**To:** Design team
**Subject:** Kick-off, hand-launched camera aircraft

Mountain rescue teams, park rangers and university field labs want to look over ground that they can't reach quickly on foot. They buy from our catalogue, fly with little training and have no runway. We will offer them a small electric flying wing that flies itself and sends live thermal and daylight pictures. We plan for 100 a year.

**Flight**
- One hour of cruise on a charge, at 110 W from a 14.4 V battery. Buyers already own four-cell lithium chargers with XT60 plugs.
- Headway against a 12 m/s wind.
- 300 g of camera equipment, mount included.
- The cameras look from the horizon to straight down and 150° to either side, and turn at 100°/s.

**Launch and landing**
- One person launches it by hand, or with an elastic cord in still air. Take-off mass is 3.5 kg at most.
- It lands in a clearing 50 m across, ringed by 15 m trees, on hard ground. It comes down at no more than 4 m/s, and cameras and propeller stay whole.

**Carrying and use**
- Taken apart, no piece is longer than 1 m, the length of the buyers' bags.
- Assembled, it fits a 1.8 m bench.
- One person makes it ready in ten minutes without tools.
- It works in showers and from 0 to 40 °C, and may stand in the sun.

**Cost**
- Parts and labour should stay near €7,000 for each aircraft.
- Tooling for the whole product may cost €15,000.

We are a small model-making and light-engineering shop. We can't lay up fibre laminate, and we have no press for moulding plastics.

## Design

### What the clearing and the bag demand

I aim at 2.65 kg, but size every load for 3.0 kg until the first aircraft is weighed. The load cases are a 5 g pull-up, a 25 m/s dive (383 Pa) and the landing.

The planform has 0.447 m². At 16 m/s it needs a lift coefficient of 29.4 / (157 × 0.447) = 0.42. With a maximum of about 1.0 it stalls near 10 m/s. That is a hard throw, so each wing also gets a hook for the elastic cord.

| Choice | Taken | Rejected, and why |
|---|---|---|
| Landing | parachute | Belly landing: a 1:8 glide over 15 m trees needs 120 m, and the clearing has 50 m |
| Attitude on landing | on its back | On its belly: the cameras hang about 50 mm below it and would hit first |
| Propeller | in the nose, folding | At the tail: about 180 g moves back 590 mm, so the 600 g battery must move forward 177 mm, into the cameras' place |
| Split | body and two wings | Two halves: 1.1 m from nose to tip, too long for the bag |

The span is 1,550 mm. The longest piece, a wing with its drooped tip, measures about 875 mm corner to corner.

### Coming down on its back

A 1.5 m canopy with a drag coefficient of 2.2 sinks 3.0 kg at √(2 × 29.4 / (1.225 × 2.2 × 1.77)) = 3.5 m/s. That leaves ½ × 3.0 × 3.5² = 18 J. Two foam pads fill the hump under the upper shell. One is about 18 mm thick on a plywood deck, the other lies on the battery's roof. I estimate that they take 14 J over 9 mm. The thin tail and the wings take the rest, with a skid patch at each rear corner of the body.

The parachute's hatch opens from the belly. Its spring gives 193,000 × 1.3⁴ / (64 × 7 × 14.25) = 86 N mm/rad, or 226 N mm at 150° of wind-up. A small servo turns a 17 mm arm to release it. The hatch has open forks, so it flies off its pin and draws out the canopy. A lanyard keeps it tied on.

### Keeping the propeller out of the ground

The hump stands 50 mm above the shaft, and a blade reaches 151 mm. A blade left upright would dig in. An angle sensor behind the motor therefore lets the controller park the yoke level before the parachute opens. The blades then fold back onto a rubber bumper.

At 8,500 rpm a 9 g blade pulls 0.009 × 0.07 × 890² = 500 N. Its M3 pivot sees about 50 MPa in double shear, but bending governs: 250 N × 3.5 mm over the thread core's 1.34 mm³ is about 650 MPa. The screw must therefore be of class 10.9, which yields at about 900 MPa, and a propeller has to pass an overspeed run.

With a lift-to-drag ratio of 8, drag is 3.7 N. That is 59 W at 16 m/s, or 98 W through a propeller and motor of 60% together. Radio, encoder and cameras add about 11 W, which makes nearly 110 W. Servos, gimbal motors and converter losses must come out of the battery's spare 20 Wh. The shaft needs about 84 W at 6,000 rpm, or 0.13 N m; the motor is rated at 0.3 N m.

### Thin skins over frames

Without laminate, a light shell needs support. The skins are 0.5 mm polycarbonate, bonded to ribs and spars at 50 °C so that they are taut when cooler.

The wings slide onto one 12 × 10 mm tube of 7075-T6. At 5 g each carries 46 N at 235 mm from its root, which is 10.8 N m. Over 87.8 mm³ that gives 123 MPa, about a quarter of yield. A rear pin stops twist, and a coned thumb screw draws each wing home without tools.

Where the tube ends, the 3 mm plywood spar takes over. The 32 N of lift outboard of that point acts 220 mm along the swept spar. At its notch there the spar sees 7.0 N m over 506 mm³, or 14 MPa. Birch plywood stands about 30 MPa along its grain, but the notch's sharp corners use up part of that, so a wing must be loaded to 5 g before release.

The elevons are about 34 mm deep. Full dive pressure at mid-chord gives 383 × 0.0114 × 0.017 = 0.07 N m against a servo rated at 0.2 N m. Horn and servo arm are both 16 mm long.

### Aiming the cameras

Frameless gimbal motors drive pan and tilt directly. Geared servos would add play to the picture. In a dive, air pushes on the head with about 0.9 N; 10 mm off the axis that is 0.009 N m, against 0.03 N m for pan and 0.02 N m for tilt. Stops protect the leads, which twist inside the pan shaft.

Four gel mounts of 2.5 N/mm under 240 g give 32 Hz. About an eighth of the propeller's 100 Hz shake passes. Bumpers under the deck catch the turret on landing.

### Battery, leads and rain

Eight 21700 cells give 14.4 V × 9 Ah = 130 Wh. A single string of four would last 35 minutes.

The motor has its own 50 A fuse and the electronics a 5 A one, so a motor fault leaves the controls and the parachute latch alive. The motor controller's supply leads run along the right keel wall, the turret's along the left one. A six-pin plug mates as each wing slides on.

Cooling air passes the motor and the controller inside the nose, then leaves through the belly. The controller's finned cover also gives off heat to the air outside. Mesh covers the cooling openings in the belly, foam seals the payload and battery hatches, and drains sit at the low points.

### Making a hundred without moulds

There are 43 different nylon shapes. Even at €2,000 a mould they would cost €86,000, so they are sintered from powder. Only the six skins need forming tools.

| Pieces | Material | Process | What it asks of the shape |
|---|---|---|---|
| Shells, wing skins | polycarbonate | vacuum forming | seams at the leading and trailing edges, so that each lifts off its form |
| Bays, hatches, end ribs, elevons, tips | PA12 | powder sintering | mostly 1.2 mm walls; long strips split to fit the printer |
| Spars, ribs, keel walls, deck | plywood | laser cutting | square slots, widened where plates cross at an angle |
| Firewall, plates, latch arm | 6061-T6 | laser cutting | flat outlines |
| Pan and tilt hubs, housing | 6061-T6 | turning | bearing and motor seats cut in one chucking |
| Yoke | 7075-T6 | milling | two set-ups |
| Pads | polypropylene foam | routing | one face follows the shell |

Motor, blades, servos, cameras, radio, battery and parachute are bought.

### Closing it up and getting back in

Bays, frames and deck are bonded into the lower shell, then the upper shell closes the body. Most units that may fail come out from below or from the front. The motor leaves forward on its firewall, the controller comes out with its finned cover, and the turret with its hatch. Radio and video encoder each come out on an aluminium plate that also cools them.

### Check against the brief

| Target | Verdict |
|---|---|
| One hour at 110 W | to be tested: 110 of 130 Wh, with an assumed drag; cold cells give less |
| 14.4 V, XT60 | met |
| Headway at 12 m/s | to be tested; cruise is planned at 16 m/s |
| 300 g of cameras | to be weighed; about 260 g with mount and hatch |
| View and speed | travel and speed met: ±170°, 10° up to 90° down, drives rated at 120°/s; view partly missed: each drooped wing tip hides a few degrees of the horizon, near 125° from straight ahead. In cruise the wings hide more of it from the thermal camera: a lift coefficient of 0.42, at about 0.07 a degree, holds the nose 6° up, so the wing's end, 490 mm behind the turret and only about 40 mm above that camera, sinks by 51 mm. The turret must hang lower and the tips be shortened, until the cameras' line to the horizon passes under wings and tips; what that costs in yaw stability and in room for the folded blades has to be worked out |
| 3.5 kg | met by estimate: 2.65 kg, 3.0 kg allowed for |
| Launch by one person | to be tested: the stall speed is high for a throw |
| 4 m/s | met by calculation at sea level: 3.5 m/s at 3.0 kg, 3.7 m/s at 40 °C; missed at 2,000 m and 40 °C, where air of 0.89 kg/m³ gives 3.5 × √(1.225 / 0.89) = 4.1 m/s. The canopy must grow to about 1.7 m, for 3.6 m/s, and room for it in its bay has to be worked out |
| Clearing, hard ground, no damage | to be tested: wind drift and drop tests; clearing missed in a 12 m/s wind if the canopy opens above the trees: at 2.65 kg it sinks at only 3.3 m/s and drifts 12 × 15 / 3.3 = 55 m below their tops, or 62 m with the 1.7 m canopy. In such wind the autopilot must open it lower, inside the clearing, which it can reach by gliding 2 m/s down for 16 − 12 = 4 m/s forward; the least height in which it fills and turns the aircraft on its back has to be tested |
| 1 m pieces, 1.8 m bench | met: about 875 mm and 1,550 mm |
| Ten minutes, no tools | no tools: met; time to be tested |
| Showers, 0 to 40 °C, sun | to be tested, also with a soaked canopy, as the parachute's hatch has no seal, and with skins that the sun heats past 50 °C, where they slacken |
| €7,000 and €15,000 | not costed: prices of pieces, forms and bought units must be added up with the labour before release; sintering, six simple forms and bought drives serve them |

Weak spots remain. Looking ahead, the cameras see through the propeller's disc. That stays open until buyers have been asked whether such pictures serve them. The pads leave about 4 J to the tail and wings at sea level. At 2,000 m and 40 °C the 1.5 m canopy would bring ½ × 3.0 × 4.1² = 25 J and leave them about 11 J. The 1.7 m one brings ½ × 3.0 × 3.6² = 19 J and leaves them about 5 J, so the drop tests must cover 3.6 m/s. The small pan bearings take the turret's landing load, so the first drop tests must check them for dents.

The model that follows still has the long wing tips, the high turret and the 1.5 m canopy, and the lower opening of the parachute isn't worked out yet. All four must be settled before we release the aircraft to you.

design.py (build123d, millimetres) builds the pieces and their assembly, and ends with product, the parts list, where each made piece names the folder of its shop programs. Its other words: bodies: what moves as one, the first standing still; joins: how the copies of a body hold; joints: a tree, each at 0 in the pose drawn; stops: copies that meet at the end of a range; loops: pins that close a linkage; springs: their two ends; cables: drawn only; order: each copy with the way it comes from, and how far; show: about six seconds of the product at work; yearly: how many are made in a year; spec: the ratings, loads, sizes and flows of such a product; drives: what moves each axis; tools: tool points with their payload; balances: it walks, flies, swims or balances. Part 1 of 4:

FILE: design.py
"""Hand-launched flying wing with a folding tractor propeller, a pan and tilt camera turret and a recovery parachute.

x runs to the left wing, y aft from the spinner's tip, z up. Pieces that follow the skin are drawn in these axes.
"""

import math
from functools import cache

from build123d import *


# ---------------------------------------------------------------- outer shape
SPAN = 1550
ROOT_X, TIP_X = 166, 713  # the two seams of a wing
NOSE_Y = 50  # front edge of the body shells
THRUST_Z = 86
SEAM = 0.4
SKIN = 0.5
BOND = 0.15  # glue line
ROOM = SKIN + BOND
TOP, BOTTOM = 1, -1

# x, leading edge y, trailing edge y, leading edge z, trailing edge z, share of the hull's section
STATIONS = [
    (0, 24, 649, 77, 90, 1),
    (34, 49, 643, 77.5, 90, 0.82),
    (75, 108, 623, 79.5, 90, 0.42),
    (120, 164, 601, 81.5, 90, 0.1),
    (166, 209, 589, 82.5, 90, 0),
    (220, 248, 591, 82, 89.5, 0),
    (280, 290.5, 605, 81.5, 89, 0),
]
TIP_STATION = (TIP_X, 600, 749, 77.5, 86, 0)
WING_SECTION = {TOP: (0.195, 0.265, 0.11, 0.095), BOTTOM: (0.115, 0.075, 0.13, 0.16)}  # reflexed, in chords
HULL_SECTION = {TOP: (0.235, 0.28, 0.13, 0.105), BOTTOM: (0.088, 0.14, 0.14, 0.15)}

WINGLET_BEND, WINGLET_DROOP, WINGLET_WALL = 35, 63, 1
WINGLET_Z = (TIP_STATION[3] + TIP_STATION[4]) / 2
# distance from the seam along the bend, leading edge y, trailing edge y, thickness against the wing's section
WINGLET_ROWS = [
    (0, 600, 749, 1), (13, 615, 757, 0.95), (26, 632, 765, 0.88), (39, 649, 774, 0.81), (52, 666, 784, 0.75), (65, 683, 795, 0.7),
    (78, 701, 806, 0.65), (88, 715, 814, 0.6), (96, 731, 821, 0.52), (101, 749, 823, 0.42), (104, 772, 821, 0.3),
]


@cache
def station_slopes(column):
    """Slopes of the smooth curve through one column of STATIONS: level at the centre line, running out into the straight wing."""
    rows = [*STATIONS, TIP_STATION]
    steps = [b[0] - a[0] for a, b in zip(rows, rows[1:])]
    rates = [(b[column] - a[column]) / step for a, b, step in zip(rows, rows[1:], steps)]
    slopes = [0, *rates[1:]]
    for _ in range(20):
        for i in range(1, len(slopes) - 1):
            left, right = steps[i - 1], steps[i]
            slopes[i] = (right * (3 * rates[i - 1] - slopes[i - 1]) + left * (3 * rates[i] - slopes[i + 1])) / (2 * (left + right))
    return slopes


@cache
def station(x):
    """Leading and trailing edge y, their z, and the hull's share at x."""
    x = abs(x)
    if x >= STATIONS[-1][0]:
        return [STATIONS[-1][c] + station_slopes(c)[-1] * (x - STATIONS[-1][0]) for c in range(1, 6)]
    i = max(k for k, row in enumerate(STATIONS) if row[0] <= x)
    a, b = STATIONS[i : i + 2]
    step = b[0] - a[0]
    t = (x - a[0]) / step
    return [a[c] + (b[c] - a[c]) * t * t * (3 - 2 * t) + step * t * (1 - t) * ((1 - t) * station_slopes(c)[i] - t * station_slopes(c)[i + 1]) for c in range(1, 6)]


def aerofoil(weights, s):
    """Height of one side of a section over its chord line, in chords, at the fraction s * s of the chord."""
    u = s * s
    return s * (1 - u) * sum(w * math.comb(3, i) * u**i * (1 - u) ** (3 - i) for i, w in enumerate(weights))


def skin_point(x, s, side, depth=0.0):
    """The point that lies depth under the skin, in the plane x. s runs from 0 at the leading edge to 1 at the trailing edge."""
    if depth:
        along = (skin_point(x, s + 1e-4, side) - skin_point(x, s - 1e-4, side)).normalized()
        inward = Vector(0, along.Z, -along.Y) * side
        lean = (skin_point(x + 0.5, s, side) - skin_point(x - 0.5, s, side)).dot(inward)
        return skin_point(x, s, side) + inward * depth * math.hypot(1, lean)
    lead, trail, lead_z, trail_z, hull = station(x)
    weights = [w + (h - w) * hull for w, h in zip(WING_SECTION[side], HULL_SECTION[side])]
    height = (trail - lead) * aerofoil(weights, s) + SKIN * s * s + 0.05
    return Vector(x, lead + (trail - lead) * s * s, lead_z + (trail_z - lead_z) * s * s + side * height)


def chord_s(x, y):
    lead, trail = station(x)[:2]
    return math.sqrt(max(y - lead, 0) / (trail - lead))


def skin_z(x, y, side, depth=0.0):
    """Height of what lies depth under the skin."""
    aim = y
    for _ in range(4 if depth else 0):
        aim += y - skin_point(x, chord_s(x, aim), side, depth).Y
    return skin_point(x, chord_s(x, aim), side, depth).Z


def spread(first, last, count):
    return [first + (last - first) * k / (count - 1) for k in range(count)]


def curve(points):
    return Edge.make_spline(list(points), parameters=list(range(len(points))))


def skin_curve(x, side, depth=0.0, first=0.0, last=1.0):
    return curve([skin_point(x, s, side, depth) for s in spread(first, last, 21)])


def between(a, b):
    """The closed outline of two curves that run side by side."""
    return Wire([a, Edge.make_line(a @ 1, b @ 1), b, Edge.make_line(b @ 0, a @ 0)])


def half_shell(xs, side):
    return Solid.make_loft([between(skin_curve(x, side), skin_curve(x, side, SKIN)) for x in xs])


@cache
def envelope(x0, x1, depth=ROOM, first=0.06, last=0.96, count=5):
    """All that lies deeper than depth under the skin, from x0 to x1."""
    return Solid.make_loft([between(*(skin_curve(x, side, depth, first, last) for side in (TOP, BOTTOM))) for x in spread(x0, x1, count)])


@cache
def inside_of(side, depth, x0, x1, y0, y1):
    """A block whose one face lies depth under the skin of that side, and which reaches well past the other side."""
    far, sections = THRUST_Z - side * 70, []
    for y in spread(y0, y1, 11):
        arch = curve([Vector(x, y, skin_z(x, y, side, depth)) for x in spread(x0, x1, 13)])
        sections.append(between(arch, Edge.make_line((x0, y, far), (x1, y, far))))
    return Solid.make_loft(sections)


def winglet_frame(distance):
    """Section plane of the winglet: its x is the aircraft's y, its y points out of the upper face."""
    turn = min(distance / WINGLET_BEND, math.radians(WINGLET_DROOP))
    straight = distance - turn * WINGLET_BEND
    heading = Vector(math.cos(turn), 0, -math.sin(turn))
    origin = Vector(TIP_X + SEAM / 2 + WINGLET_BEND * math.sin(turn), 0, WINGLET_Z - WINGLET_BEND * (1 - math.cos(turn)))
    return Plane(origin + heading * straight, x_dir=(0, 1, 0), z_dir=heading)


def winglet_section(distance, lead, trail, thickness, wall=0.0):
    frame, chord = winglet_frame(distance), trail - lead
    twist = (TIP_STATION[4] - TIP_STATION[3]) * max(1 - distance / 100, 0)
    first, last = (0.27, 0.86) if wall else (0, 1)
    sides = []
    for side in (TOP, BOTTOM):
        heights = [(s, chord * thickness * aerofoil(WING_SECTION[side], s) + SKIN * s * s + 0.05 - wall) for s in spread(first, last, 15)]
        sides.append(curve([frame.from_local_coords((lead + chord * s * s, twist * (s * s - 0.5) + side * h)) for s, h in heights]))
    return between(*sides)


# ---------------------------------------------------------------- features and places
CUT, KEEP = Mode.SUBTRACT, Mode.INTERSECT
X, Y, Z = Vector(1, 0, 0), Vector(0, 1, 0), Vector(0, 0, 1)
HANDS = (1, -1)  # left, right


def block(x0, x1, y0, y1, z0, z1, mode=Mode.ADD):
    with Locations(((x0 + x1) / 2, (y0 + y1) / 2, (z0 + z1) / 2)):
        Box(abs(x1 - x0), abs(y1 - y0), abs(z1 - z0), mode=mode)


def barrel(d, start, way, mode=Mode.ADD):
    """A boss or bore of diameter d from start along the vector way."""
    with Locations(Plane(Vector(start) + way / 2, z_dir=way)):
        Cylinder(d / 2, way.length, mode=mode)


def pad(place, width, length, radius):
    """A rectangle with round corners about a place."""
    outline = Face.make_rect(width, length)
    return outline.fillet_2d(radius, outline.vertices()).moved(place)


def polygon(corners, radius=0):
    outline = Face(Wire.make_polygon(corners))
    return outline.fillet_2d(radius, outline.vertices()) if radius else outline


def disc(x, y, d):
    return Face(Wire.make_circle(d / 2, Plane((x, y, 0))))


def column(outline, z0, z1, mode=Mode.ADD):
    """A level outline, extruded from z0 to z1."""
    add(Solid.extrude(outline.translate((0, 0, z0 - outline.center().Z)), (0, 0, z1 - z0)), mode=mode)


def revolved(outside, inside=()):
    """A round piece about z from its (diameter, z) corners, both lists running the same way."""
    inside = inside or [(0, outside[0][1]), (0, outside[-1][1])]
    with BuildPart() as part:
        with BuildSketch(Plane.XZ):
            Polygon(*[(d / 2, z) for d, z in [*outside, *inside[::-1]]], align=None)
        revolve(axis=Axis.Z)
    return part.part


def ring(outer, inner, height):
    return revolved([(outer, 0), (outer, height)], [(inner, 0), (inner, height)])


def facing(origin, way, across=None):
    """The place whose z points that way."""
    return Plane(Vector(origin), x_dir=across, z_dir=way).location


def opposite(place, flat=False):
    """The place on the right side of a piece that is its own mirror image: about its XZ plane, or if flat about its XY plane."""
    plane = Plane(place)
    origin, across, way = (Vector(-v.X, v.Y, v.Z) for v in (plane.origin, plane.x_dir, plane.z_dir))
    return facing(origin, -way if flat else way, across)


def both(*places, flat=False):
    return [*places, *(opposite(place, flat) for place in places)]


def point(place, x=0, y=0, z=0):
    return Plane(place).from_local_coords((x, y, z))


def mirrored(piece):
    with BuildPart() as part:
        add(piece)
        mirror(about=Plane.YZ, mode=Mode.REPLACE)
    return part.part


def web(us, heights):
    """The outline of a flat frame; heights gives its lower and upper edge at each u."""
    return Face(between(*(curve([Vector(u, heights(u)[k]) for u in us]) for k in (0, 1))))


def window(u0, u1, heights, margin):
    """A lightening hole in such a frame."""
    (low0, high0), (low1, high1) = heights(u0), heights(u1)
    radius = min(6, round(0.35 * (min(high0 - low0, high1 - low1) - 2 * margin), 1))
    return polygon([(u0, low0 + margin), (u1, low1 + margin), (u1, high1 - margin), (u0, high0 - margin)], radius)


def clear_heights(*spots):
    """Lowest and highest z that is inside the skin at all of these (x, y)."""
    return max(skin_z(x, y, BOTTOM, ROOM) for x, y in spots), min(skin_z(x, y, TOP, ROOM) for x, y in spots)


# ---------------------------------------------------------------- centre body
WALL = 1.2
SLIP = 0.2
M25_INSERT, M3_INSERT, INSERT_LENGTH = 3.5, 4, 4
PILOT, PILOT_CLEAR, COVER_GRIP = 1.8, 2.4, 1.4  # for 2.2 tapping screws

PLY = 2  # frames
KEEL_X, KEEL_Y = 51, (86, 590)
BULKHEAD_Y = {"nose": 150, "front": 234, "rear": 412.5}
HALVING_Z = 94
STRIP_T, STRIP_REACH = 0.9, 5  # a channel behind the leading edge's seam, which each skin laps by 7 or more
JOINER_Y, JOINER_Z = 402, 91.5
JOINER_D, JOINER_WALL, JOINER_REACH = 12, 1, 287
SLEEVE_D, SLEEVE_WALL = 13, 0.4
RIB_GAP, RIB_FLANGE, END_RIB_Y = 0.7, 7, (205, 544)
BODY_RIB_X, WING_RIB_X = ROOT_X - RIB_GAP / 2, ROOT_X + RIB_GAP / 2
LOCK_X, LOCK_Y, LOCK_SEAT_Z = 148, 230, 73
LOCK_RING, LOCK_RECESS = (2.5, 1.5), (6.4, 1.15)  # an O-ring, squeezed by 23% under the thumb screw's head, keeps it from turning
TONGUE_X, TONGUE_WIDTH, TONGUE_Z = 142, 12, (79, 85)
TONGUE_LEAD, TONGUE_FLARE = 1.8, 1  # lead-ins of tongues and slots
REAR_PIN = (520, 90, 4, 24)  # y, z, diameter, length
PLUG_Y, PLUG_Z, PLUG = 436, 91, (17, 8, 10)  # six-pin wing plug

HATCH_WIDTH, HATCH_RADIUS, HATCH_GAP, LEDGE, LAP = 88, 8, 0.4, 4, 5.4
GASKET, GASKET_SQUEEZED = 2, 1.3  # foam, squeezed by 35% when the bosses meet; keeps the seams dry
PAYLOAD_Y, PAYLOAD_SEAT = (146, 226), 67
BATTERY_HATCH_Y, BATTERY_SEAT = (242, 404), 64
CHUTE_Y, CHUTE_SEAT, CHUTE_SLOPE = (434, 566), 75, 6.5
PAYLOAD_KEY = 3  # the front bosses meet lower than the rear ones, so the hatch goes in one way only
PAYLOAD_SCREWS = [(hand * (HATCH_WIDTH / 2 - HATCH_RADIUS), y, z) for hand in HANDS
                  for y, z in ((PAYLOAD_Y[0] + HATCH_RADIUS, PAYLOAD_SEAT - PAYLOAD_KEY), (PAYLOAD_Y[1] - HATCH_RADIUS, PAYLOAD_SEAT))]
HATCH_LOCKS = [(y, round(skin_z(0, y, BOTTOM) + 0.5, 1)) for y in (BATTERY_HATCH_Y[0] + 8.5, BATTERY_HATCH_Y[1] - 8.5)]  # y, z of a thumb screw's seat
LOCK_GRIP, HATCH_GRIP = TONGUE_Z[0] - LOCK_SEAT_Z, 4.5

RING_Y, BUMPER_T = (49.5, 60), 2  # the folded blades lie on a rubber bumper in front of the ring
FIREWALL_Y, FIREWALL_T, FIREWALL_Z, FIREWALL_AXES = 48.5, 2.5, 77.5, (29.5, 26.2, 9.2)  # half width, height above and below its widest line; its seat passes the motor
FIREWALL_SCREWS = [(hand * 23, 78.5) for hand in HANDS]
MOTOR_D, MOTOR_LENGTH, MOTOR_SHAFT = 35, 38, 5
MOTOR_HOLES = [(12.5, 0), (-12.5, 0), (0, 9.5), (0, -9.5)]  # standard 19 and 25 mm motor face
STAY_ROOT, STAY_Y, STAY_T, STAY_FOOT = (28, 56), (88, 107), 3.2, 6  # the ring's stays, and their lap on the keel walls
CROSS_WEB_Y, CROSS_WEB_Z = (92, 93.6), (72, 102)
PHASE_X, PHASE_Z, GUARD_D, GUARD_Y = 25.4, (90, 87.3, 84.6), 37.4, 56.2  # the motor's leads run behind a guard, 6 clear of the bell
SHAFT_MAGNET, SHAFT_SENSOR = (4.96, 3), (12, 12, 2)  # tell the controller where the yoke stands

# Cooling air, about 1.5 litres a second in cruise, passes motor and controller and leaves outside the keel walls.
# The closed middles of the nose and front bulkheads keep it from the boards and the battery, and screens keep rain out of its openings.
INLET_D, INLET_PITCH = 6, (17.5, 17.5)
GRILLE, GRILLE_X, GRILLE_Y = (5, 26), (4.5, 13.5), 77  # under the motor, where the belly faces the propeller's wash
OUTLET, OUTLET_X, OUTLET_Y = (5, 22), (62, 71, 80), 208
GRILLE_SCREEN, OUTLET_SCREEN, SCREEN_T = (40, 34), (31, 30), 0.3  # stuck on outside, where they can be renewed
DRAIN_X, DRAIN_D, LIMBER_D = (-57, 0, 57), 4, 6  # at the lowest points of the three bays, each under a notch in the front bulkhead

# The battery sets the centre of gravity to 362, a tenth of the mean chord ahead of the neutral point: 5 degrees of elevon trim it at 16 m/s.
BATTERY, BATTERY_Y, BATTERY_Z, CELL_D = (74, 88, 45), 346, 61.5, 22  # eight 21700 cells
ROOF_Z = BATTERY_Z + BATTERY[2]
CRADLE_PLAY, CRADLE_FLARE, CRADLE_WALL = 1, 1.5, 1.5
CRADLE_Y = (BATTERY_Y - BATTERY[1] / 2 - CRADLE_PLAY, BATTERY_Y + BATTERY[1] / 2 + CRADLE_PLAY)
STRAP_WIDTH, PULL_TAB = 20, (16, 30, 0.8)
BOARD_T, AVIONICS_Y = 1.6, 268
POWER_BOARD, POWER_HOLES, POWER_Z = (76, 44), (66, 34), 82
BATTERY_PADS, CONTROLLER_PADS, WIRE_HOLE = [(-26.6, -12), (-19.4, -12)], [(23, 0.2), (23, -7)], 3  # minus, plus; for 14 AWG
PILOT_BOARD, PILOT_HOLES, DAMPER_Z = (56, 44), (46, 34), 110
PILOT_DAMPER, PILOT_WEIGHT = (8, 8), (24, 4)  # four gel mounts of 0.5 N/mm under 29 g: 42 Hz, against 100 of the propeller in cruise
XT60, XT60_X, XT60_Z = (16, 8, 16), 23, 80
XT60_Y, XT60_EAR_X, XT60_EAR_T = CRADLE_Y[0] - CRADLE_WALL - XT60[1] / 2, 12, 2
RADIO, ENCODER_BOX, BOX_HOLES = (38, 64, 12), (38, 64, 9), (30, 56)
BOX_PLATE, BOX_PLATE_SCREWS = (52, 84, 1), (42, 74)  # each stands on a plate in the belly, which cools it and comes out with it
BOX_X, BOX_Y = 91, 345
BOX_BAY = (Pos(BOX_X, BOX_Y), *BOX_PLATE[:2], 5)
BOX_SEAT = Pos(BOX_X, BOX_Y, 65.2) * Rot(1.5, -7, 0)
CABLE_X, CABLE_Z, CABLE_WAY, CROSS_WAY = 42, 90, (10, 22), (397, 104.5)  # the bulkheads' ways pass an XT60
ANCHOR_Y, ANCHOR_EYE, ANCHOR_WIDTH, ANCHOR_T = (310, JOINER_Y), 5, 11, 2  # the bridle's four legs hang on two bolted rails, which also ring the joiner's sleeve
ANCHOR_X, ANCHOR_BOLT_Y, ANCHOR_BOLT_Z = KEEL_X + PLY / 2 + ANCHOR_T / 2, (312, 356), 69
ANCHOR_EYES = [(y, round(skin_z(ANCHOR_X, y, BOTTOM) - 3, 1)) for y in ANCHOR_Y]

# The bridle's legs hang the aircraft 4 degrees tail-low, so that it lands flat on its back, at 3.5 m/s with 18 J. On hard ground two pads of expanded
# polypropylene (30 g/l, 0.15 MPa) give 9 and take 14 J: the hump's, 18 thick, against a deck, and the battery's, 12 to 22 thick, against its roof.
# The frames stop short of the skin round them. The rest goes into the thin tail and the wings, which bend until the skid patches touch.
DECK_Z, DECK_T, DECK_HALF, DECK_RUNOUT = 115, 3, KEEL_X + PLY / 2, 0.6
DECK_Y, BAR_T = (BULKHEAD_Y["nose"] - PLY / 2, CRADLE_Y[0]), 2.5
HUMP_PAD = (DECK_HALF, DECK_Y, DECK_Z + DECK_T)  # half width, first and last y, underside
BATTERY_PAD = (DECK_HALF, (DECK_Y[1] + SLIP, CRADLE_Y[1] + CRADLE_WALL), ROOF_Z + CRADLE_WALL)
STRAP_GROOVE = (STRAP_WIDTH + 4, 2)

SINK, SINK_Y, SINK_Z, SINK_SCREW_X = (72, 36, 2), 120, 65.5, 31.5  # the controller's heat sink is the cover of its own bay
SINK_BAY = (Pos(0, SINK_Y), *SINK[:2], 3)
FIN_COUNT, FIN_T, FIN_GAP, FIN_HEIGHT, FIN_LENGTH = 9, 1.2, 4.4, 6, 30
ESC, MR60 = (50, 26, 9), (20, 8, 16)

LATCH_Y, LATCH_Z, LATCH_REACH, LATCH_LAP = 428, 72.5, 17, 6  # axis and upper face of the latch arm
LATCH_EAR_Z, LATCH_EARS = LATCH_Z + 13.5, (-19.2, 8.6)
LATCH_TAB = (Pos(0, CHUTE_Y[0] - 2.5), 52, 24, 4)  # the latch servo comes out through this bight of the opening
SWITCH_X, SWITCH_Y, SWITCH_Z = -39, 422, 65
HINGE_Y, HINGE_Z, HINGE_PIN, KNUCKLE, HINGE_OPEN = 571, 74, 3, 7, 120
HINGE_PAD_Z, HINGE_PAD_Y, ARM_X, LUG_X = HINGE_Z + KNUCKLE / 2 + 0.4, 579, (15, 25), (25.3, 30)
SPRING_WIRE, SPRING_R, SPRING_PITCH, SPRING_TURNS, SPRING_LEG, SPRING_FREE = 1.3, 3.5, 1.4, 14.25, 14, 150  # 226 N mm shut, against 90 of weight
CHUTE_DEPTH, CHUTE_LEDGE, CHUTE_PLAY, CHUTE_FLOOR, CHUTE_CORNER = (42, 11.5), 1.6, 2, -3, 4  # over the seat, front and rear
BRIDLE_Y = 458
LANYARD_X, LANYARD_Y, LANYARD_Z, LANYARD_EYE = 14, 440, 66.5, (8, 3, 3)  # width, thickness and hole of the eye that ties the hatch to the canopy
SKID = [(104, 546), (120, 529), (165.6, 572), (165.6, 587.5), (150, 591.5)]


def grid(pitch):
    return [(i * pitch[0] / 2, j * pitch[1] / 2) for j in (-1, 1) for i in (-1, 1)]


def bay(span):
    """Centre, width, length and corner radius of a hatch in the belly."""
    return Pos(0, sum(span) / 2), HATCH_WIDTH, span[1] - span[0], HATCH_RADIUS


def hatch_outline(shape, grown=0.0):
    """Any further entries of shape are bights of the same form."""
    place, width, length, radius, *bights = shape
    outline = pad(place, width + 2 * grown, length + 2 * grown, max(radius + grown, 1))
    return outline.fuse(*(hatch_outline(bight, grown) for bight in bights)).clean().faces()[0] if bights else outline


CHUTE_BAY = (*bay(CHUTE_Y), LATCH_TAB)


def belly_of(shape, depth):
    """What lies deeper than depth over the lower skin, round a hatch."""
    box = hatch_outline(shape, LAP + 2).bounding_box()
    return inside_of(BOTTOM, depth, round(box.min.X), round(box.max.X), round(box.min.Y), round(box.max.Y))


def above(seat, height=0.0):
    return Solid.make_box(400, 400, 100, Plane(seat * Pos(-200, -200, height)))


def below(seat, height=0.0):
    return above(seat, height - 100)


def rim(shape, seat, ledge=LEDGE, within=None):
    """The frame of a hatch: a flange that is bonded to the skin, a wall, and a ledge at the seat. within: a larger shape whose flange it shares."""
    with BuildPart() as well:
        column(hatch_outline(shape, HATCH_GAP), 30, 130)
        add(above(seat), mode=CUT)
    with BuildPart() as relief:
        add(belly_of(within or shape, ROOM + WALL))
        column(hatch_outline(shape, HATCH_GAP + WALL), 30, 170, CUT)
    with BuildPart() as part:
        column(hatch_outline(shape, HATCH_GAP + LAP), 40, 120)
        add(above(seat, 1.6), mode=CUT)
        add(well.part, mode=CUT)
        column(hatch_outline(shape, -ledge), 30, 130, CUT)
        add(relief.part, mode=CUT)
    return part.part


def dish_room(shape):
    with BuildPart() as part:
        column(hatch_outline(shape, -WALL), 40, 120)
        add(belly_of(shape, WALL), mode=KEEP)
    return part.part


def dish(shape, seat, height=0.0):
    """A hatch before its outer face is cut: a floor, and a rim up to the seat."""
    with BuildPart() as part:
        column(hatch_outline(shape), 40, 120)
        add(above(seat, height), mode=CUT)
        add(dish_room(shape), mode=CUT)
    return part.part


def screwed_rim(shape, seat, screws):
    """The frame of a small cover, with a boss for each tapping screw."""
    with BuildPart() as part:
        add(rim(shape, seat, 3))
        with Locations(seat):
            for x, y in screws:
                barrel(7.4, (x, y, 0), Z * 6)
                barrel(PILOT, (x, y, 0), Z * 7, CUT)
    return part.part


def screwed_dish(shape, seat, screws):
    with BuildPart() as part:
        add(dish(shape, seat))
        with Locations(seat):
            for x, y in screws:
                barrel(7.4, (x, y, 0), -Z * 10)
                barrel(PILOT_CLEAR, (x, y, 0), -Z * 10, CUT)
                barrel(4.8, (x, y, -COVER_GRIP), -Z * 10, CUT)
        add(belly_of(shape, 0), mode=KEEP)
    return part.part


def body_openings():
    """Outlines that are routed out of the lower shell."""
    hinge = pad(Pos(0, HINGE_PAD_Y - 10), 2 * (LUG_X[1] + HATCH_GAP), 20 + 2 * HATCH_GAP, 2)
    return [
        *(disc(hand * LOCK_X, LOCK_Y, 11) for hand in HANDS), disc(SWITCH_X, SWITCH_Y, 13),
        *(pad(Pos(hand * (ANCHOR_X + 0.5), y), 3.6, ANCHOR_WIDTH + 3, 1.7) for hand in HANDS for y in ANCHOR_Y),
        *(pad(Pos(hand * x, GRILLE_Y), *GRILLE, 2.4) for hand in HANDS for x in GRILLE_X),
        *(pad(Pos(hand * x, OUTLET_Y), *OUTLET, 2.4) for hand in HANDS for x in OUTLET_X),
        *(hatch_outline((Pos(hand * BOX_X, BOX_Y), *BOX_BAY[1:]), HATCH_GAP) for hand in HANDS),
        hatch_outline(CHUTE_BAY, HATCH_GAP).fuse(hinge).clean().faces()[0],
        *(disc(x, BULKHEAD_Y["front"], DRAIN_D) for x in DRAIN_X),
        hatch_outline(SINK_BAY, HATCH_GAP), hatch_outline(bay(PAYLOAD_Y), HATCH_GAP), hatch_outline(bay(BATTERY_HATCH_Y), HATCH_GAP),
    ]


BODY_SECTIONS = spread(SEAM / 2 - ROOT_X, ROOT_X - SEAM / 2, 29)


def body_shell(side):
    with BuildPart() as part:
        add(half_shell(BODY_SECTIONS, side))
        block(-60, 60, 0, NOSE_Y, 40, 140, CUT)
        for outline in body_openings() if side == BOTTOM else ():
            column(outline, 40, 100, CUT)
    return part.part


def make_upper_shell():
    return body_shell(TOP)


def make_lower_shell():
    return body_shell(BOTTOM)


def screen(x, y, size):
    """A patch of mesh, as it lies on the belly."""
    reach = (x - size[0] / 2 - 2, x + size[0] / 2 + 2, y - size[1] / 2 - 2, y + size[1] / 2 + 2)
    with BuildPart() as part:
        column(pad(Pos(x, y), *size, 3), 40, 100)
        add(inside_of(BOTTOM, -0.05 - SCREEN_T, *reach), mode=KEEP)
        add(inside_of(BOTTOM, -0.05, *reach), mode=CUT)
    return part.part


def make_skid_patch_left():
    with BuildPart() as part:
        column(polygon(SKID, 1), 80, 110)
        for depth, mode in ((-1.1, KEEP), (-0.1, CUT)):
            sections = [skin_curve(x, TOP, depth, 0.85, 1.01) for x in spread(98, 172, 5)]
            add(Solid.make_loft([between(c, Edge.make_line((c @ 0) - Z * 35, (c @ 1) - Z * 35)) for c in sections]), mode=mode)
    return part.part


def make_skid_patch_right():
    return mirrored(make_skid_patch_left())


def strip_reach(x):
    """How far the nose strip runs aft of the leading edge."""
    return STRIP_REACH * math.hypot(1, station(x + 0.5)[0] - station(x - 0.5)[0])


def nose_strip(x0, x1, count):
    sections = []
    for x in spread(x0, x1, count):
        lead, _, lead_z = station(x)[:3]
        last = chord_s(x, lead + strip_reach(x))
        outside = [skin_point(x, abs(s), TOP if s > 0 else BOTTOM, ROOM) for s in spread(-last, last, 16)]
        lower, upper = ([skin_point(x, s, side, ROOM + STRIP_T) for s in spread(0.7 * last, last, 3)] for side in (BOTTOM, TOP))
        throat = Vector(x, lead + 0.4 * strip_reach(x), lead_z + 0.8)
        sections.append(between(curve(outside), Edge.make_spline([*lower[::-1], throat, *upper], parameters=[0, 1, 2, 6, 11, 12.5, 14])))
    return Solid.make_loft(sections)


def make_body_strip_left():
    with BuildPart() as part:
        add(nose_strip(43, BODY_RIB_X - RIB_FLANGE - SLIP, 11))
    return part.part


def make_body_strip_right():
    return mirrored(make_body_strip_left())


def firewall_outline(grown=0.0):
    half, high, low = (v + grown for v in FIREWALL_AXES)
    plane = Plane((0, FIREWALL_Z - THRUST_Z, 0))
    return Face(Wire([Edge.make_ellipse(half, high, plane, 0, 180), Edge.make_ellipse(half, low, plane, 180, 360)]))


FIREWALL_PLACE = facing((0, FIREWALL_Y + FIREWALL_T / 2, THRUST_Z), -Y, X)
MOTOR_Y = FIREWALL_Y + FIREWALL_T


def make_firewall():
    with BuildPart() as part:
        with BuildSketch():
            add(firewall_outline())
            Circle(4.5, mode=CUT)
            with Locations(*MOTOR_HOLES):
                Circle(1.7, mode=CUT)
            with Locations(*[(x, z - THRUST_Z) for x, z in FIREWALL_SCREWS]):
                Circle(1.45, mode=CUT)
            with GridLocations(*INLET_PITCH, 2, 2):
                Circle(INLET_D / 2, mode=CUT)
        extrude(amount=FIREWALL_T / 2, both=True)
    return part.part


def make_nose_ring():
    """Two stays and a cross web tie it to the keel walls. The motor leaves forward, on its firewall."""
    (front, back), (root_x, root_y), keel = RING_Y, STAY_ROOT, KEEL_X - PLY / 2 - 0.1
    way_low, way_high = min(PHASE_Z) - 1.8, max(PHASE_Z) + 1.8
    with BuildPart() as hollow:
        block(-50, 50, MOTOR_Y + 6.5, back + 1, 50, 120)
        add(envelope(-48, 48, ROOM + 1.5, 0.09, 0.35, 13), mode=KEEP)
    with BuildPart() as guard:
        barrel(GUARD_D + 2 * WALL, (0, GUARD_Y, THRUST_Z), Y * (CROSS_WEB_Y[1] - GUARD_Y))
        barrel(GUARD_D, (0, GUARD_Y, THRUST_Z), Y * (CROSS_WEB_Y[1] - GUARD_Y), CUT)
        block(0, 30, front, CROSS_WEB_Y[1], way_low - 5, way_high, KEEP)
    with BuildPart() as part:
        block(-50, 50, front, back, 50, 120)
        add(hollow.part, mode=CUT)
        stay = [(root_x, root_y), (root_x + STAY_T, root_y), (keel, STAY_Y[0]), (keel, STAY_Y[1]), (keel - WALL, STAY_Y[1]), (keel - STAY_T, STAY_Y[0])]
        for hand in HANDS:
            column(polygon([(hand * x, y) for x, y in stay]), 50, 125)
            for z, skin_way in zip(CROSS_WEB_Z, (BOTTOM, TOP)):  # a gusset, and a foot on each shell
                gusset = [(keel - 14, CROSS_WEB_Y[0]), (keel, CROSS_WEB_Y[0]), (keel, STAY_Y[1]), (keel - STAY_FOOT, STAY_Y[1])]
                column(polygon([(hand * x, y) for x, y in gusset]), z, z - skin_way * 1.6)
                block(hand * (keel - STAY_FOOT), hand * keel, STAY_Y[0], STAY_Y[1], z, z + skin_way * 20)
        block(-keel, keel, *CROSS_WEB_Y, *CROSS_WEB_Z)
        add(envelope(-52, 52, ROOM, 0.04, 0.42, 14), mode=KEEP)
        extrude(firewall_outline(SLIP).moved(facing((0, MOTOR_Y, THRUST_Z), -Y, X)), amount=6, dir=-Y, mode=CUT)
        barrel(MOTOR_D + 1.4, (0, MOTOR_Y, THRUST_Z), Y * 12, CUT)
        block(14, 23, MOTOR_Y - 1, back + 1, way_low, way_high + 3, CUT)  # way for the motor's leads, which are lifted in over the guard
        block(20, PHASE_X + 1.9, MOTOR_Y + 1.5, back + 1, way_low, way_high, CUT)
        add(guard.part)
        extrude(pad(facing((PHASE_X, CROSS_WEB_Y[0], PHASE_Z[1]), Y, X), MR60[1] + 1, MR60[0] + 1, 2), amount=3, both=True, mode=CUT)
        barrel(8, (0, CROSS_WEB_Y[0], THRUST_Z), Y * 3, CUT)  # the shaft sensor looks through
        for x, z in FIREWALL_SCREWS:
            barrel(M25_INSERT, (x, MOTOR_Y, z), Y * (INSERT_LENGTH + 1), CUT)
    return part.part


BUMPER_PLACE = facing((0, RING_Y[0] - BUMPER_T / 2, THRUST_Z), -Y, X)


def make_nose_bumper():
    """As large as the shells' front edge, so that a parked blade meets nothing else."""
    half = max(x for x in spread(30, 40, 101) if station(x)[0] < NOSE_Y)
    rays = [math.radians(angle) for angle in range(0, 360, 10)]
    edge = [(half * math.cos(a), skin_z(half * math.cos(a), NOSE_Y, TOP if 0 < a < math.pi else BOTTOM) - THRUST_Z) for a in rays]
    with BuildPart() as part:
        with BuildSketch():
            with BuildLine():
                Spline(*edge, periodic=True)
            make_face()
            add(firewall_outline(SLIP), mode=CUT)
        extrude(amount=BUMPER_T / 2, both=True)
    return part.part


KEEL_PLACE = facing((KEEL_X, 0, 0), X, Y)


def keel_heights(y):
    return clear_heights((KEEL_X - PLY / 2, y), (KEEL_X + PLY / 2, y))


def pad_seat(y):
    """The level to which the frames are cut down for the landing pads."""
    return DECK_Z if y <= DECK_Y[1] else BATTERY_PAD[2]


def cut_down(heights, x, y):
    """What that leaves of a frame's lower and upper edge at x, y."""
    return heights[0], min(heights[1], pad_seat(y) + max(abs(x) - DECK_HALF, 0) * DECK_RUNOUT)


def make_keel_wall():
    with BuildPart() as part:
        with BuildSketch():
            add(web(spread(*KEEL_Y, 31), keel_heights))
            for y0, y1 in ((KEEL_Y[0], DECK_Y[1]), (DECK_Y[1], KEEL_Y[1])):
                with Locations(((y0 + y1) / 2, pad_seat(y1) + 20)):
                    Rectangle(y1 - y0, 40, mode=CUT)
            for y0, y1 in ((111, 141), (244, 292), (423, 478), (486, 540)):
                add(window(y0, y1, lambda y: cut_down(keel_heights(y), KEEL_X, y), 8), mode=CUT)
            with Locations(*[(y, HALVING_Z - 30) for y in BULKHEAD_Y.values()]):
                Rectangle(PLY + SLIP, 60, mode=CUT)
            with Locations((JOINER_Y, JOINER_Z)):
                Circle((SLEEVE_D + SLIP) / 2, mode=CUT)
            add(pad(Pos(CROSS_WAY[0], CROSS_WAY[1] + 5), 6, 14, 2), mode=CUT)
            add(pad(Pos(BOX_Y, 88), 64, 18, 6), mode=CUT)
            add([disc(y, ANCHOR_BOLT_Z, 3.2) for y in ANCHOR_BOLT_Y], mode=CUT)
        extrude(amount=PLY / 2, both=True)
    return part.part


def make_landing_deck():
    with BuildPart() as part:
        with BuildSketch():
            RectangleRounded(2 * DECK_HALF, DECK_Y[1] - DECK_Y[0], 1)
        extrude(amount=DECK_T / 2, both=True)
    return part.part


def landing_pad(half, span, underside):
    """Fills the room up to the upper shell."""
    with BuildPart() as part:
        block(-half, half, *span, underside, 140)
        add(inside_of(TOP, ROOM, -half - 4, half + 4, span[0] - 4, span[1] + 4), mode=KEEP)
    return part.part


def make_hump_pad():
    return landing_pad(*HUMP_PAD)


def make_battery_pad():
    (half, _, underside), (width, depth) = BATTERY_PAD, STRAP_GROOVE
    with BuildPart() as part:
        add(landing_pad(*BATTERY_PAD))
        block(-half, half, BATTERY_Y - width / 2, BATTERY_Y + width / 2, underside, underside + depth, CUT)
    return part.part


def make_bridle_anchor():
    with BuildPart() as part:
        with BuildSketch():
            with Locations((sum(ANCHOR_Y) / 2, ANCHOR_BOLT_Z)):
                Rectangle(ANCHOR_Y[1] - ANCHOR_Y[0], ANCHOR_WIDTH)
            for (y, eye_z), top in zip(ANCHOR_EYES, (ANCHOR_BOLT_Z, JOINER_Z)):
                with Locations((y, (eye_z + top) / 2)):
                    SlotCenterToCenter(top - eye_z, ANCHOR_WIDTH, rotation=90)
            add(disc(JOINER_Y, JOINER_Z, SLEEVE_D + 5))
            add([disc(JOINER_Y, JOINER_Z, SLEEVE_D + SLIP), *(disc(*eye, ANCHOR_EYE) for eye in ANCHOR_EYES), *(disc(y, ANCHOR_BOLT_Z, 3.2) for y in ANCHOR_BOLT_Y)], mode=CUT)
        extrude(amount=ANCHOR_T / 2, both=True)
    return part.part


def make_box_rim_left():
    with BuildPart() as part:
        add(screwed_rim(BOX_BAY, BOX_SEAT, grid(BOX_PLATE_SCREWS)))
        with Locations(BOX_SEAT):
            for hand in HANDS:  # stiffening upstands
                x, y = hand * (BOX_PLATE[0] / 2 - 2), BOX_PLATE_SCREWS[1] / 2
                block(x, x + hand * WALL, -y, y, 0.5, 5.5)
                x, y = BOX_PLATE_SCREWS[0] / 2, hand * (BOX_PLATE[1] / 2 - 2.5)
                block(-x, x, y, y + hand * 2 * WALL, 0.5, 3.6)  # lower at the ends, under the leads
        add(belly_of(BOX_BAY, ROOM), mode=KEEP)
    return part.part


def make_box_rim_right():
    return mirrored(make_box_rim_left())


def make_box_plate():
    with BuildPart() as part:
        with BuildSketch():
            RectangleRounded(*BOX_BAY[1:])
            with GridLocations(*BOX_PLATE_SCREWS, 2, 2):
                Circle(PILOT_CLEAR / 2, mode=CUT)
            with GridLocations(*BOX_HOLES, 2, 2):
                Circle(1.45, mode=CUT)
        extrude(amount=BOX_PLATE[2] / 2, both=True)
    return part.part


BULKHEAD_PLACES = {name: facing((0, y, 0), -Y, X) for name, y in BULKHEAD_Y.items()}


def bulkhead(name, reach, windows, openings):
    y, half, seat = BULKHEAD_Y[name], DECK_HALF + SLIP / 2, pad_seat(BULKHEAD_Y[name])

    def heights(x):
        return clear_heights((x, y - PLY / 2), (x, y + PLY / 2))

    with BuildPart() as part:
        with BuildSketch():
            add(web(spread(-reach, reach, 33), heights))
            Polygon((-half, seat), (half, seat), (half + 25 / DECK_RUNOUT, seat + 25), (-half - 25 / DECK_RUNOUT, seat + 25), align=None, mode=CUT)
            for hand in HANDS:
                with Locations((hand * KEEL_X, HALVING_Z + 30)):
                    Rectangle(PLY + SLIP, 60, mode=CUT)
                for x0, x1 in windows:
                    add(window(hand * x0, hand * x1, lambda x: cut_down(heights(x), x, y), 7), mode=CUT)
            add(openings, mode=CUT)
        extrude(amount=PLY / 2, both=True)
    return part.part


def cable_way(hand):
    return pad(Pos(hand * CABLE_X, CABLE_Z), *CABLE_WAY, 4)


def make_nose_bulkhead():
    over_rim = pad(Pos(0, PAYLOAD_SEAT - 18), 2 * (KEEL_X - PLY / 2) + SLIP, 40, 1)
    over_bosses = [pad(Pos(hand * (HATCH_WIDTH / 2 - HATCH_RADIUS), PAYLOAD_SEAT), 8, 14, 1) for hand in HANDS]
    return bulkhead("nose", 98, [(60, 88)], [over_rim, *over_bosses, cable_way(-1)])


def make_front_bulkhead():
    limbers = [disc(x, skin_z(x, BULKHEAD_Y["front"], BOTTOM, ROOM), LIMBER_D) for x in DRAIN_X]
    return bulkhead("front", TONGUE_X - 2.9, [(60, 96), (103, 131)], [*(cable_way(hand) for hand in HANDS), *limbers])


def make_rear_bulkhead():
    """Open at the top, where the back meets the ground."""
    return bulkhead("rear", BODY_RIB_X - RIB_FLANGE - BOND, [(60, 104), (111, 150)], [pad(Pos(0, 101), 84, 60, 8)])


def flanged_rib(face_x, way):
    """The uncut blank of an end rib: a web at face_x, and a flange that runs that way from it."""
    with BuildPart() as part:
        block(face_x, face_x + way * RIB_FLANGE, *END_RIB_Y, 60, 130)
        ends = sorted((face_x + way * WALL, face_x + way * (RIB_FLANGE + 1)))
        add(envelope(*ends, ROOM + WALL, 0.16, 0.86, 3), mode=CUT)
    return part.part


def plug_seat(face_x, way):
    width, height, depth = PLUG
    block(face_x, face_x + way * 8, PLUG_Y - width / 2 - 1.6, PLUG_Y + width / 2 + 1.6, PLUG_Z - height / 2 - 1.6, PLUG_Z + height / 2 + 1.6)
    block(face_x, face_x + way * depth, PLUG_Y - width / 2 - 0.1, PLUG_Y + width / 2 + 0.1, PLUG_Z - height / 2 - 0.1, PLUG_Z + height / 2 + 0.1, CUT)


def tongue(tip_x, root_x, y, width, low, high):
    """A tongue that points inboard, with a lead-in above and below."""
    with BuildPart() as part:
        column(pad(Pos((tip_x + root_x) / 2, y), root_x - tip_x, width, 3), low, high)
        with BuildSketch(Plane.XZ.offset(-y)):
            run = 1.5 * TONGUE_LEAD
            Polygon((tip_x, low + TONGUE_LEAD), (tip_x + run, low), (root_x, low), (root_x, high), (tip_x + run, high), (tip_x, high - TONGUE_LEAD), align=None)
        extrude(amount=width, both=True, mode=KEEP)
    return part.part


def tongue_slot(end_x, mouth_x, y, width, low, high):
    block(end_x, mouth_x, y - width / 2 - SLIP, y + width / 2 + SLIP, low, high + 0.3, CUT)
    mouth = [Face.make_rect(width + 2 * (SLIP + flare), high + 0.3 - low + 2 * flare).moved(facing((mouth_x - 2 * (TONGUE_FLARE - flare), y, (low + high + 0.3) / 2), X, Y))
             for flare in (0, TONGUE_FLARE)]
    loft(mouth, mode=CUT)


def make_body_rib_left():
    pin_y, pin_z, pin_d, pin_length = REAR_PIN
    half = TONGUE_WIDTH / 2
    with BuildPart() as part:
        add(flanged_rib(BODY_RIB_X, -1))
        block(TONGUE_X - 2.8, BODY_RIB_X, LOCK_Y - half - 2, LOCK_Y + half + 2, 60, TONGUE_Z[1] + 2)
        barrel(SLEEVE_D + 5, (BODY_RIB_X, JOINER_Y, JOINER_Z), -X * 12)
        block(BODY_RIB_X - RIB_FLANGE + 0.5, BODY_RIB_X, JOINER_Y - 1, JOINER_Y + 1, 60, 130)
        barrel(pin_d + 4, (BODY_RIB_X, pin_y, pin_z), -X * (pin_length / 2 + 1.5))
        add(envelope(TONGUE_X - 6, ROOT_X + 2), mode=KEEP)
        tongue_slot(TONGUE_X - 1, BODY_RIB_X, LOCK_Y, TONGUE_WIDTH, *TONGUE_Z)
        barrel(10.4, (LOCK_X, LOCK_Y, LOCK_SEAT_Z), -Z * 10, CUT)
        barrel(3.4, (LOCK_X, LOCK_Y, LOCK_SEAT_Z), Z * 6, CUT)
        barrel(LOCK_RECESS[0], (LOCK_X, LOCK_Y, LOCK_SEAT_Z), Z * LOCK_RECESS[1], CUT)
        barrel(SLEEVE_D + SLIP, (ROOT_X, JOINER_Y, JOINER_Z), -X * 14, CUT)
        barrel(pin_d + 0.3, (ROOT_X, pin_y, pin_z), -X * (pin_length / 2 + 0.5), CUT)
        plug_seat(BODY_RIB_X, -1)
    return part.part


def make_body_rib_right():
    return mirrored(make_body_rib_left())


GASKET_T, GASKET_WIDTH = 1, 3
ROOT_GASKET_PLACE = facing((BODY_RIB_X + GASKET_T / 2, PLUG_Y, PLUG_Z), X, Y)


def make_root_gasket():
    """Keeps the wing plug dry; about 8 N squeeze it."""
    with BuildPart() as part:
        with BuildSketch():
            RectangleRounded(PLUG[0] + 1 + 2 * GASKET_WIDTH, PLUG[1] + 1 + 2 * GASKET_WIDTH, GASKET_WIDTH + 1)
            RectangleRounded(PLUG[0] + 1, PLUG[1] + 1, 1, mode=CUT)
        extrude(amount=GASKET_T / 2, both=True)
    return part.part


def make_joiner():
    return ring(JOINER_D, JOINER_D - 2 * JOINER_WALL, 2 * JOINER_REACH)


def make_body_sleeve():
    return ring(SLEEVE_D, SLEEVE_D - 2 * SLEEVE_WALL, 2 * BODY_RIB_X)


THUMB_HEAD, THUMB_LENGTH = (9, 6), 11  # its coned tip draws the wing home
THUMB_SCREW = [(1.4, -THUMB_LENGTH), (3, 1 - THUMB_LENGTH), (3, -2.5), (2.3, -2.5), (2.3, 0), (THUMB_HEAD[0] - 0.8, 0), (THUMB_HEAD[0], 0.4),
               (THUMB_HEAD[0], THUMB_HEAD[1] - 0.6), (THUMB_HEAD[0] - 1.2, THUMB_HEAD[1])]


def make_thumb_screw():
    return revolved(THUMB_SCREW)


def hatch_gasket(span):
    with BuildPart() as part:
        with BuildSketch():
            add(hatch_outline((Pos(), *bay(span)[1:]), 0.2))
            add(hatch_outline((Pos(), *bay(span)[1:]), 0.2 - LEDGE), mode=CUT)
        extrude(amount=GASKET / 2, both=True)
    return part.part


def make_payload_gasket():
    return hatch_gasket(PAYLOAD_Y)


def make_battery_gasket():
    return hatch_gasket(BATTERY_HATCH_Y)


def make_payload_rim():
    """Frames the payload hatch and, ahead of it, the heat sink."""
    whole = bay((SINK_Y - SINK[1] / 2, PAYLOAD_Y[1]))
    with BuildPart() as part:
        add(rim(bay(PAYLOAD_Y), Pos(0, sum(PAYLOAD_Y) / 2, PAYLOAD_SEAT), LEDGE, whole))
        add(rim(SINK_BAY, Pos(0, SINK_Y, SINK_Z), 2.5, whole))
        for x, y, z in PAYLOAD_SCREWS:
            barrel(8.4, (x, y, PAYLOAD_SEAT), Z * 6.5)
            barrel(7.6, (x, y, z), Z * 6)
            barrel(M25_INSERT, (x, y, z), Z * (INSERT_LENGTH + 1), CUT)
        for hand in HANDS:
            barrel(7.6, (hand * SINK_SCREW_X, SINK_Y, SINK_Z), Z * 6.5)
            barrel(M25_INSERT, (hand * SINK_SCREW_X, SINK_Y, SINK_Z), Z * (INSERT_LENGTH + 1), CUT)
        add(belly_of(whole, ROOM), mode=KEEP)
    return part.part


def make_payload_hatch():
    shape, top = bay(PAYLOAD_Y), PAYLOAD_SEAT - GASKET_SQUEEZED
    with BuildPart() as part:
        add(dish(shape, Pos(0, sum(PAYLOAD_Y) / 2, top)))
        barrel(WELL_D + 2 * WALL, (0, TURRET_Y, 40), Z * (top - 40))
        for x, y in grid(TURRET_MOUNTS):
            barrel(TURRET_DAMPER[0], (x, TURRET_Y + y, 40), Z * (TURRET_POST_Z - 40))
            column(pad(Pos(0.8 * x, TURRET_Y + 0.8 * y) * Rot(0, 0, math.degrees(math.atan2(y, x))), 12, 2, 0.5), 40, top - 1)
            barrel(M3_INSERT, (x, TURRET_Y + y, TURRET_POST_Z), -Z * (INSERT_LENGTH + 1.5), CUT)
        with Locations(TURRET_BASE):  # the finger that stops the pan before its leads twist off
            block(-7, 7, -WELL_D / 2 - 5, -WELL_D / 2, 10, PAN_STOP_Z + PAN_STOP)
            block(-PAN_STOP / 2, PAN_STOP / 2, -WELL_D / 2, -PAN_STOP_R, PAN_STOP_Z, PAN_STOP_Z + PAN_STOP)
        for x, y, z in PAYLOAD_SCREWS:
            barrel(7.6, (x, y, 40), Z * (z - 40))
            barrel(2.9, (x, y, 40), Z * 30, CUT)
            barrel(5.4, (x, y, z - 2), -Z * 25, CUT)
        barrel(WELL_D, (0, TURRET_Y, 30), Z * 40, CUT)
        barrel(DRAIN_D, (0, PAYLOAD_Y[1] - DRAIN_D, 30), Z * 40, CUT)
        add(belly_of(shape, 0), mode=KEEP)
    return part.part


def make_heat_sink():
    with BuildPart() as part:
        with BuildSketch():
            RectangleRounded(*SINK[:2], 3)
            with GridLocations(2 * SINK_SCREW_X, 0, 2, 1):
                Circle(1.45, mode=CUT)
        extrude(amount=-SINK[2])
        with BuildSketch():
            with GridLocations(FIN_T + FIN_GAP, 0, FIN_COUNT, 1):
                Rectangle(FIN_T, FIN_LENGTH)
        extrude(amount=FIN_HEIGHT)
    return part.part

def make_equipment_bay():
    shape, half, (front, back) = bay(BATTERY_HATCH_Y), BATTERY[0] / 2 + CRADLE_PLAY, CRADLE_Y
    wide, roof_top, bars = KEEL_X - PLY / 2 - 0.1, ROOF_Z + CRADLE_WALL, (DECK_Z - BAR_T, DECK_Z - BOND)
    with BuildPart() as cradle:
        block(-half - 4, half + 4, front - CRADLE_WALL, back + CRADLE_WALL, BATTERY_SEAT, BATTERY_SEAT + 3.5)
        block(-half - CRADLE_WALL, half + CRADLE_WALL, front - CRADLE_WALL, back + CRADLE_WALL, BATTERY_SEAT + 1, roof_top)
        block(-wide, wide, front - CRADLE_WALL, back + CRADLE_WALL, ROOF_Z, roof_top)
        block(-wide, wide, front - CRADLE_WALL, front, ROOF_Z - 2, bars[1])  # carries the deck's rear edge
        for hand in HANDS:  # flanges on the keel walls, which the anchors' screws pass on their way down
            block(hand * (wide - CRADLE_WALL), hand * wide, front, back + CRADLE_WALL, ROOF_Z - 4, ROOF_Z)
            for y in ANCHOR_BOLT_Y:
                block(hand * (wide - 3), hand * wide, y - 4, y + 4, ROOF_Z - 4, roof_top, CUT)
        block(-half, half, front, back, BATTERY_SEAT, ROOF_Z, CUT)
        with BuildSketch(Plane.XZ.offset(-front)):  # the flared mouth
            with Locations((0, BATTERY_SEAT + CRADLE_FLARE)):
                Trapezoid(2 * (half + CRADLE_FLARE), 2 * CRADLE_FLARE, 63)
        extrude(amount=front - back, mode=CUT)
        for hand in HANDS:  # ways for the strap
            block(hand * BATTERY[0] / 2, hand * (half + 2), BATTERY_Y - 16, BATTERY_Y + 16, BATTERY_SEAT, roof_top, CUT)
        block(-24, 24, back - 1, back + 2, 74, ROOF_Z - 10, CUT)
        block(-28, 2, front - 2, front + 1, BATTERY_SEAT, ROOF_Z - 10, CUT)  # way for the battery's leads
    with BuildPart() as part:
        add(rim(shape, Pos(0, sum(BATTERY_HATCH_Y) / 2, BATTERY_SEAT)))
        add(belly_of(shape, ROOM), mode=KEEP)
        add(cradle.part)
        for y in (AVIONICS_Y - POWER_HOLES[1] / 2, AVIONICS_Y + POWER_HOLES[1] / 2):  # bars that carry the boards
            block(-wide, wide, y - 4, y + 4, *bars)
        for hand in HANDS:
            block(hand * (half - 7), hand * (half - 1), AVIONICS_Y - POWER_HOLES[1] / 2, front - 0.5, *bars)
        for x, y in grid(POWER_HOLES):
            barrel(6.5, (x, AVIONICS_Y + y, POWER_Z), Z * (bars[1] - POWER_Z))
            barrel(M25_INSERT, (x, AVIONICS_Y + y, POWER_Z), Z * (INSERT_LENGTH + 1.5), CUT)
        for x, y in grid(PILOT_HOLES):
            barrel(PILOT_DAMPER[0] - 0.4, (x, AVIONICS_Y + y, DAMPER_Z), Z * (bars[1] - DAMPER_Z))
            barrel(M3_INSERT, (x, AVIONICS_Y + y, DAMPER_Z), Z * 8, CUT)
        for hand in HANDS:  # lugs for the supply plug's ears
            x, z = XT60_X + hand * XT60_EAR_X, XT60_Z + XT60_EAR_T
            block(x - 3.4, x + 3.4, XT60_Y - 3.4, front - 1, z, z + 7)
            barrel(PILOT, (x, XT60_Y, z), Z * 8, CUT)
        for y, z in HATCH_LOCKS:
            barrel(8.4, (0, y, z + HATCH_GRIP), Z * (BATTERY_SEAT + 3.5 - z - HATCH_GRIP))
            block(-4, 4, y, y + math.copysign(6, y - sum(BATTERY_HATCH_Y) / 2), BATTERY_SEAT, BATTERY_SEAT + 1.6)
            barrel(M3_INSERT, (0, y, z + HATCH_GRIP), Z * 7.5, CUT)
    return part.part


def make_battery_hatch():
    shape = bay(BATTERY_HATCH_Y)
    with BuildPart() as part:
        add(dish(shape, Pos(0, sum(BATTERY_HATCH_Y) / 2, BATTERY_SEAT - GASKET_SQUEEZED)))
        for y, z in HATCH_LOCKS:
            barrel(12.4, (0, y, 40), Z * (z + HATCH_GRIP - 40))
            barrel(3.4, (0, y, 40), Z * 30, CUT)
            barrel(10, (0, y, z), -Z * 15, CUT)
        add(belly_of(shape, 0), mode=KEEP)
    return part.part


CHUTE_SEAT_PLACE = Pos(0, sum(CHUTE_Y) / 2, CHUTE_SEAT) * Rot(CHUTE_SLOPE, 0, 0)
CHUTE_ROOF_PLACE = Pos(0, sum(CHUTE_Y) / 2, CHUTE_SEAT + sum(CHUTE_DEPTH) / 2) * Rot(CHUTE_SLOPE - math.degrees(math.atan2(CHUTE_DEPTH[0] - CHUTE_DEPTH[1], CHUTE_Y[1] - CHUTE_Y[0])), 0, 0)
SPRING_HALF = SPRING_TURNS * SPRING_PITCH / 2


def make_parachute_bay():
    shape, front, tab = bay(CHUTE_Y), CHUTE_Y[0], LATCH_TAB[1] / 2 - CHUTE_LEDGE
    with BuildPart() as liner:
        column(hatch_outline(shape, 1 - CHUTE_LEDGE), 50, 120)
        add([below(CHUTE_SEAT_PLACE, 0.5), above(CHUTE_ROOF_PLACE, 1)], mode=CUT)
        fillet(liner.faces().filter_by(lambda face: face.normal_at().Z > 0.9).edges(), CHUTE_CORNER + 1)
        block(-tab, tab, front - 2, front + 4, 50, LATCH_Z + 1, CUT)  # the latch arm swings through
    with BuildPart() as canopy_room:
        column(hatch_outline(shape, -CHUTE_LEDGE), 50, 120)
        add(above(CHUTE_ROOF_PLACE), mode=CUT)
        fillet(canopy_room.faces().filter_by(lambda face: face.normal_at().Z > 0.9).edges(), CHUTE_CORNER)
    with BuildPart() as part:
        add(rim(CHUTE_BAY, CHUTE_SEAT_PLACE, CHUTE_LEDGE))
        add(liner.part)
        add(canopy_room.part, mode=CUT)
        column(pad(Pos(SWITCH_X, SWITCH_Y + 1.5), 17, 18, 4), 50, SWITCH_Z + 2)
        add(inside_of(BOTTOM, ROOM, -53, 53, 410, 584), mode=KEEP)
        barrel(12.6, (SWITCH_X, SWITCH_Y, SWITCH_Z), -Z * 10, CUT)
        barrel(7.2, (SWITCH_X, SWITCH_Y, SWITCH_Z), Z * 3, CUT)
        block(-23, 12.5, LATCH_Y - 4, front + 1, LATCH_EAR_Z, LATCH_EAR_Z + 7.5)  # deck of the latch servo
        block(-16.9, 6.3, LATCH_Y - 5, LATCH_Y + 6.3, LATCH_EAR_Z - 1, LATCH_EAR_Z + 8, CUT)
        for x in LATCH_EARS:
            barrel(PILOT, (x, LATCH_Y, LATCH_EAR_Z), Z * 8, CUT)
        block(-LUG_X[1], LUG_X[1], CHUTE_Y[1] + HATCH_GAP, HINGE_PAD_Y - 1, HINGE_PAD_Z, HINGE_PAD_Z + 5)
        block(SPRING_HALF - 4, SPRING_HALF + 4, CHUTE_Y[1] + HATCH_GAP, HINGE_PAD_Y - 1, HINGE_PAD_Z + 1, HINGE_Z + SPRING_LEG - 1)
        barrel(2 * SPRING_R + SPRING_WIRE + 0.8, (-SPRING_HALF - 1.5, HINGE_Y, HINGE_Z), X * (2 * SPRING_HALF + 3), CUT)  # room for the coils
        for hand in HANDS:
            block(hand * LUG_X[0], hand * LUG_X[1], HINGE_Y - KNUCKLE / 2, HINGE_Y + KNUCKLE / 2, HINGE_Z, HINGE_PAD_Z + 1)
            barrel(KNUCKLE, (hand * LUG_X[0], HINGE_Y, HINGE_Z), X * hand * (LUG_X[1] - LUG_X[0]))
        barrel(HINGE_PIN + 0.1, (-40, HINGE_Y, HINGE_Z), X * 80, CUT)
        barrel(SPRING_WIRE + 0.2, (SPRING_HALF, HINGE_Y + SPRING_R, HINGE_Z), Z * 20, CUT)
    return part.part
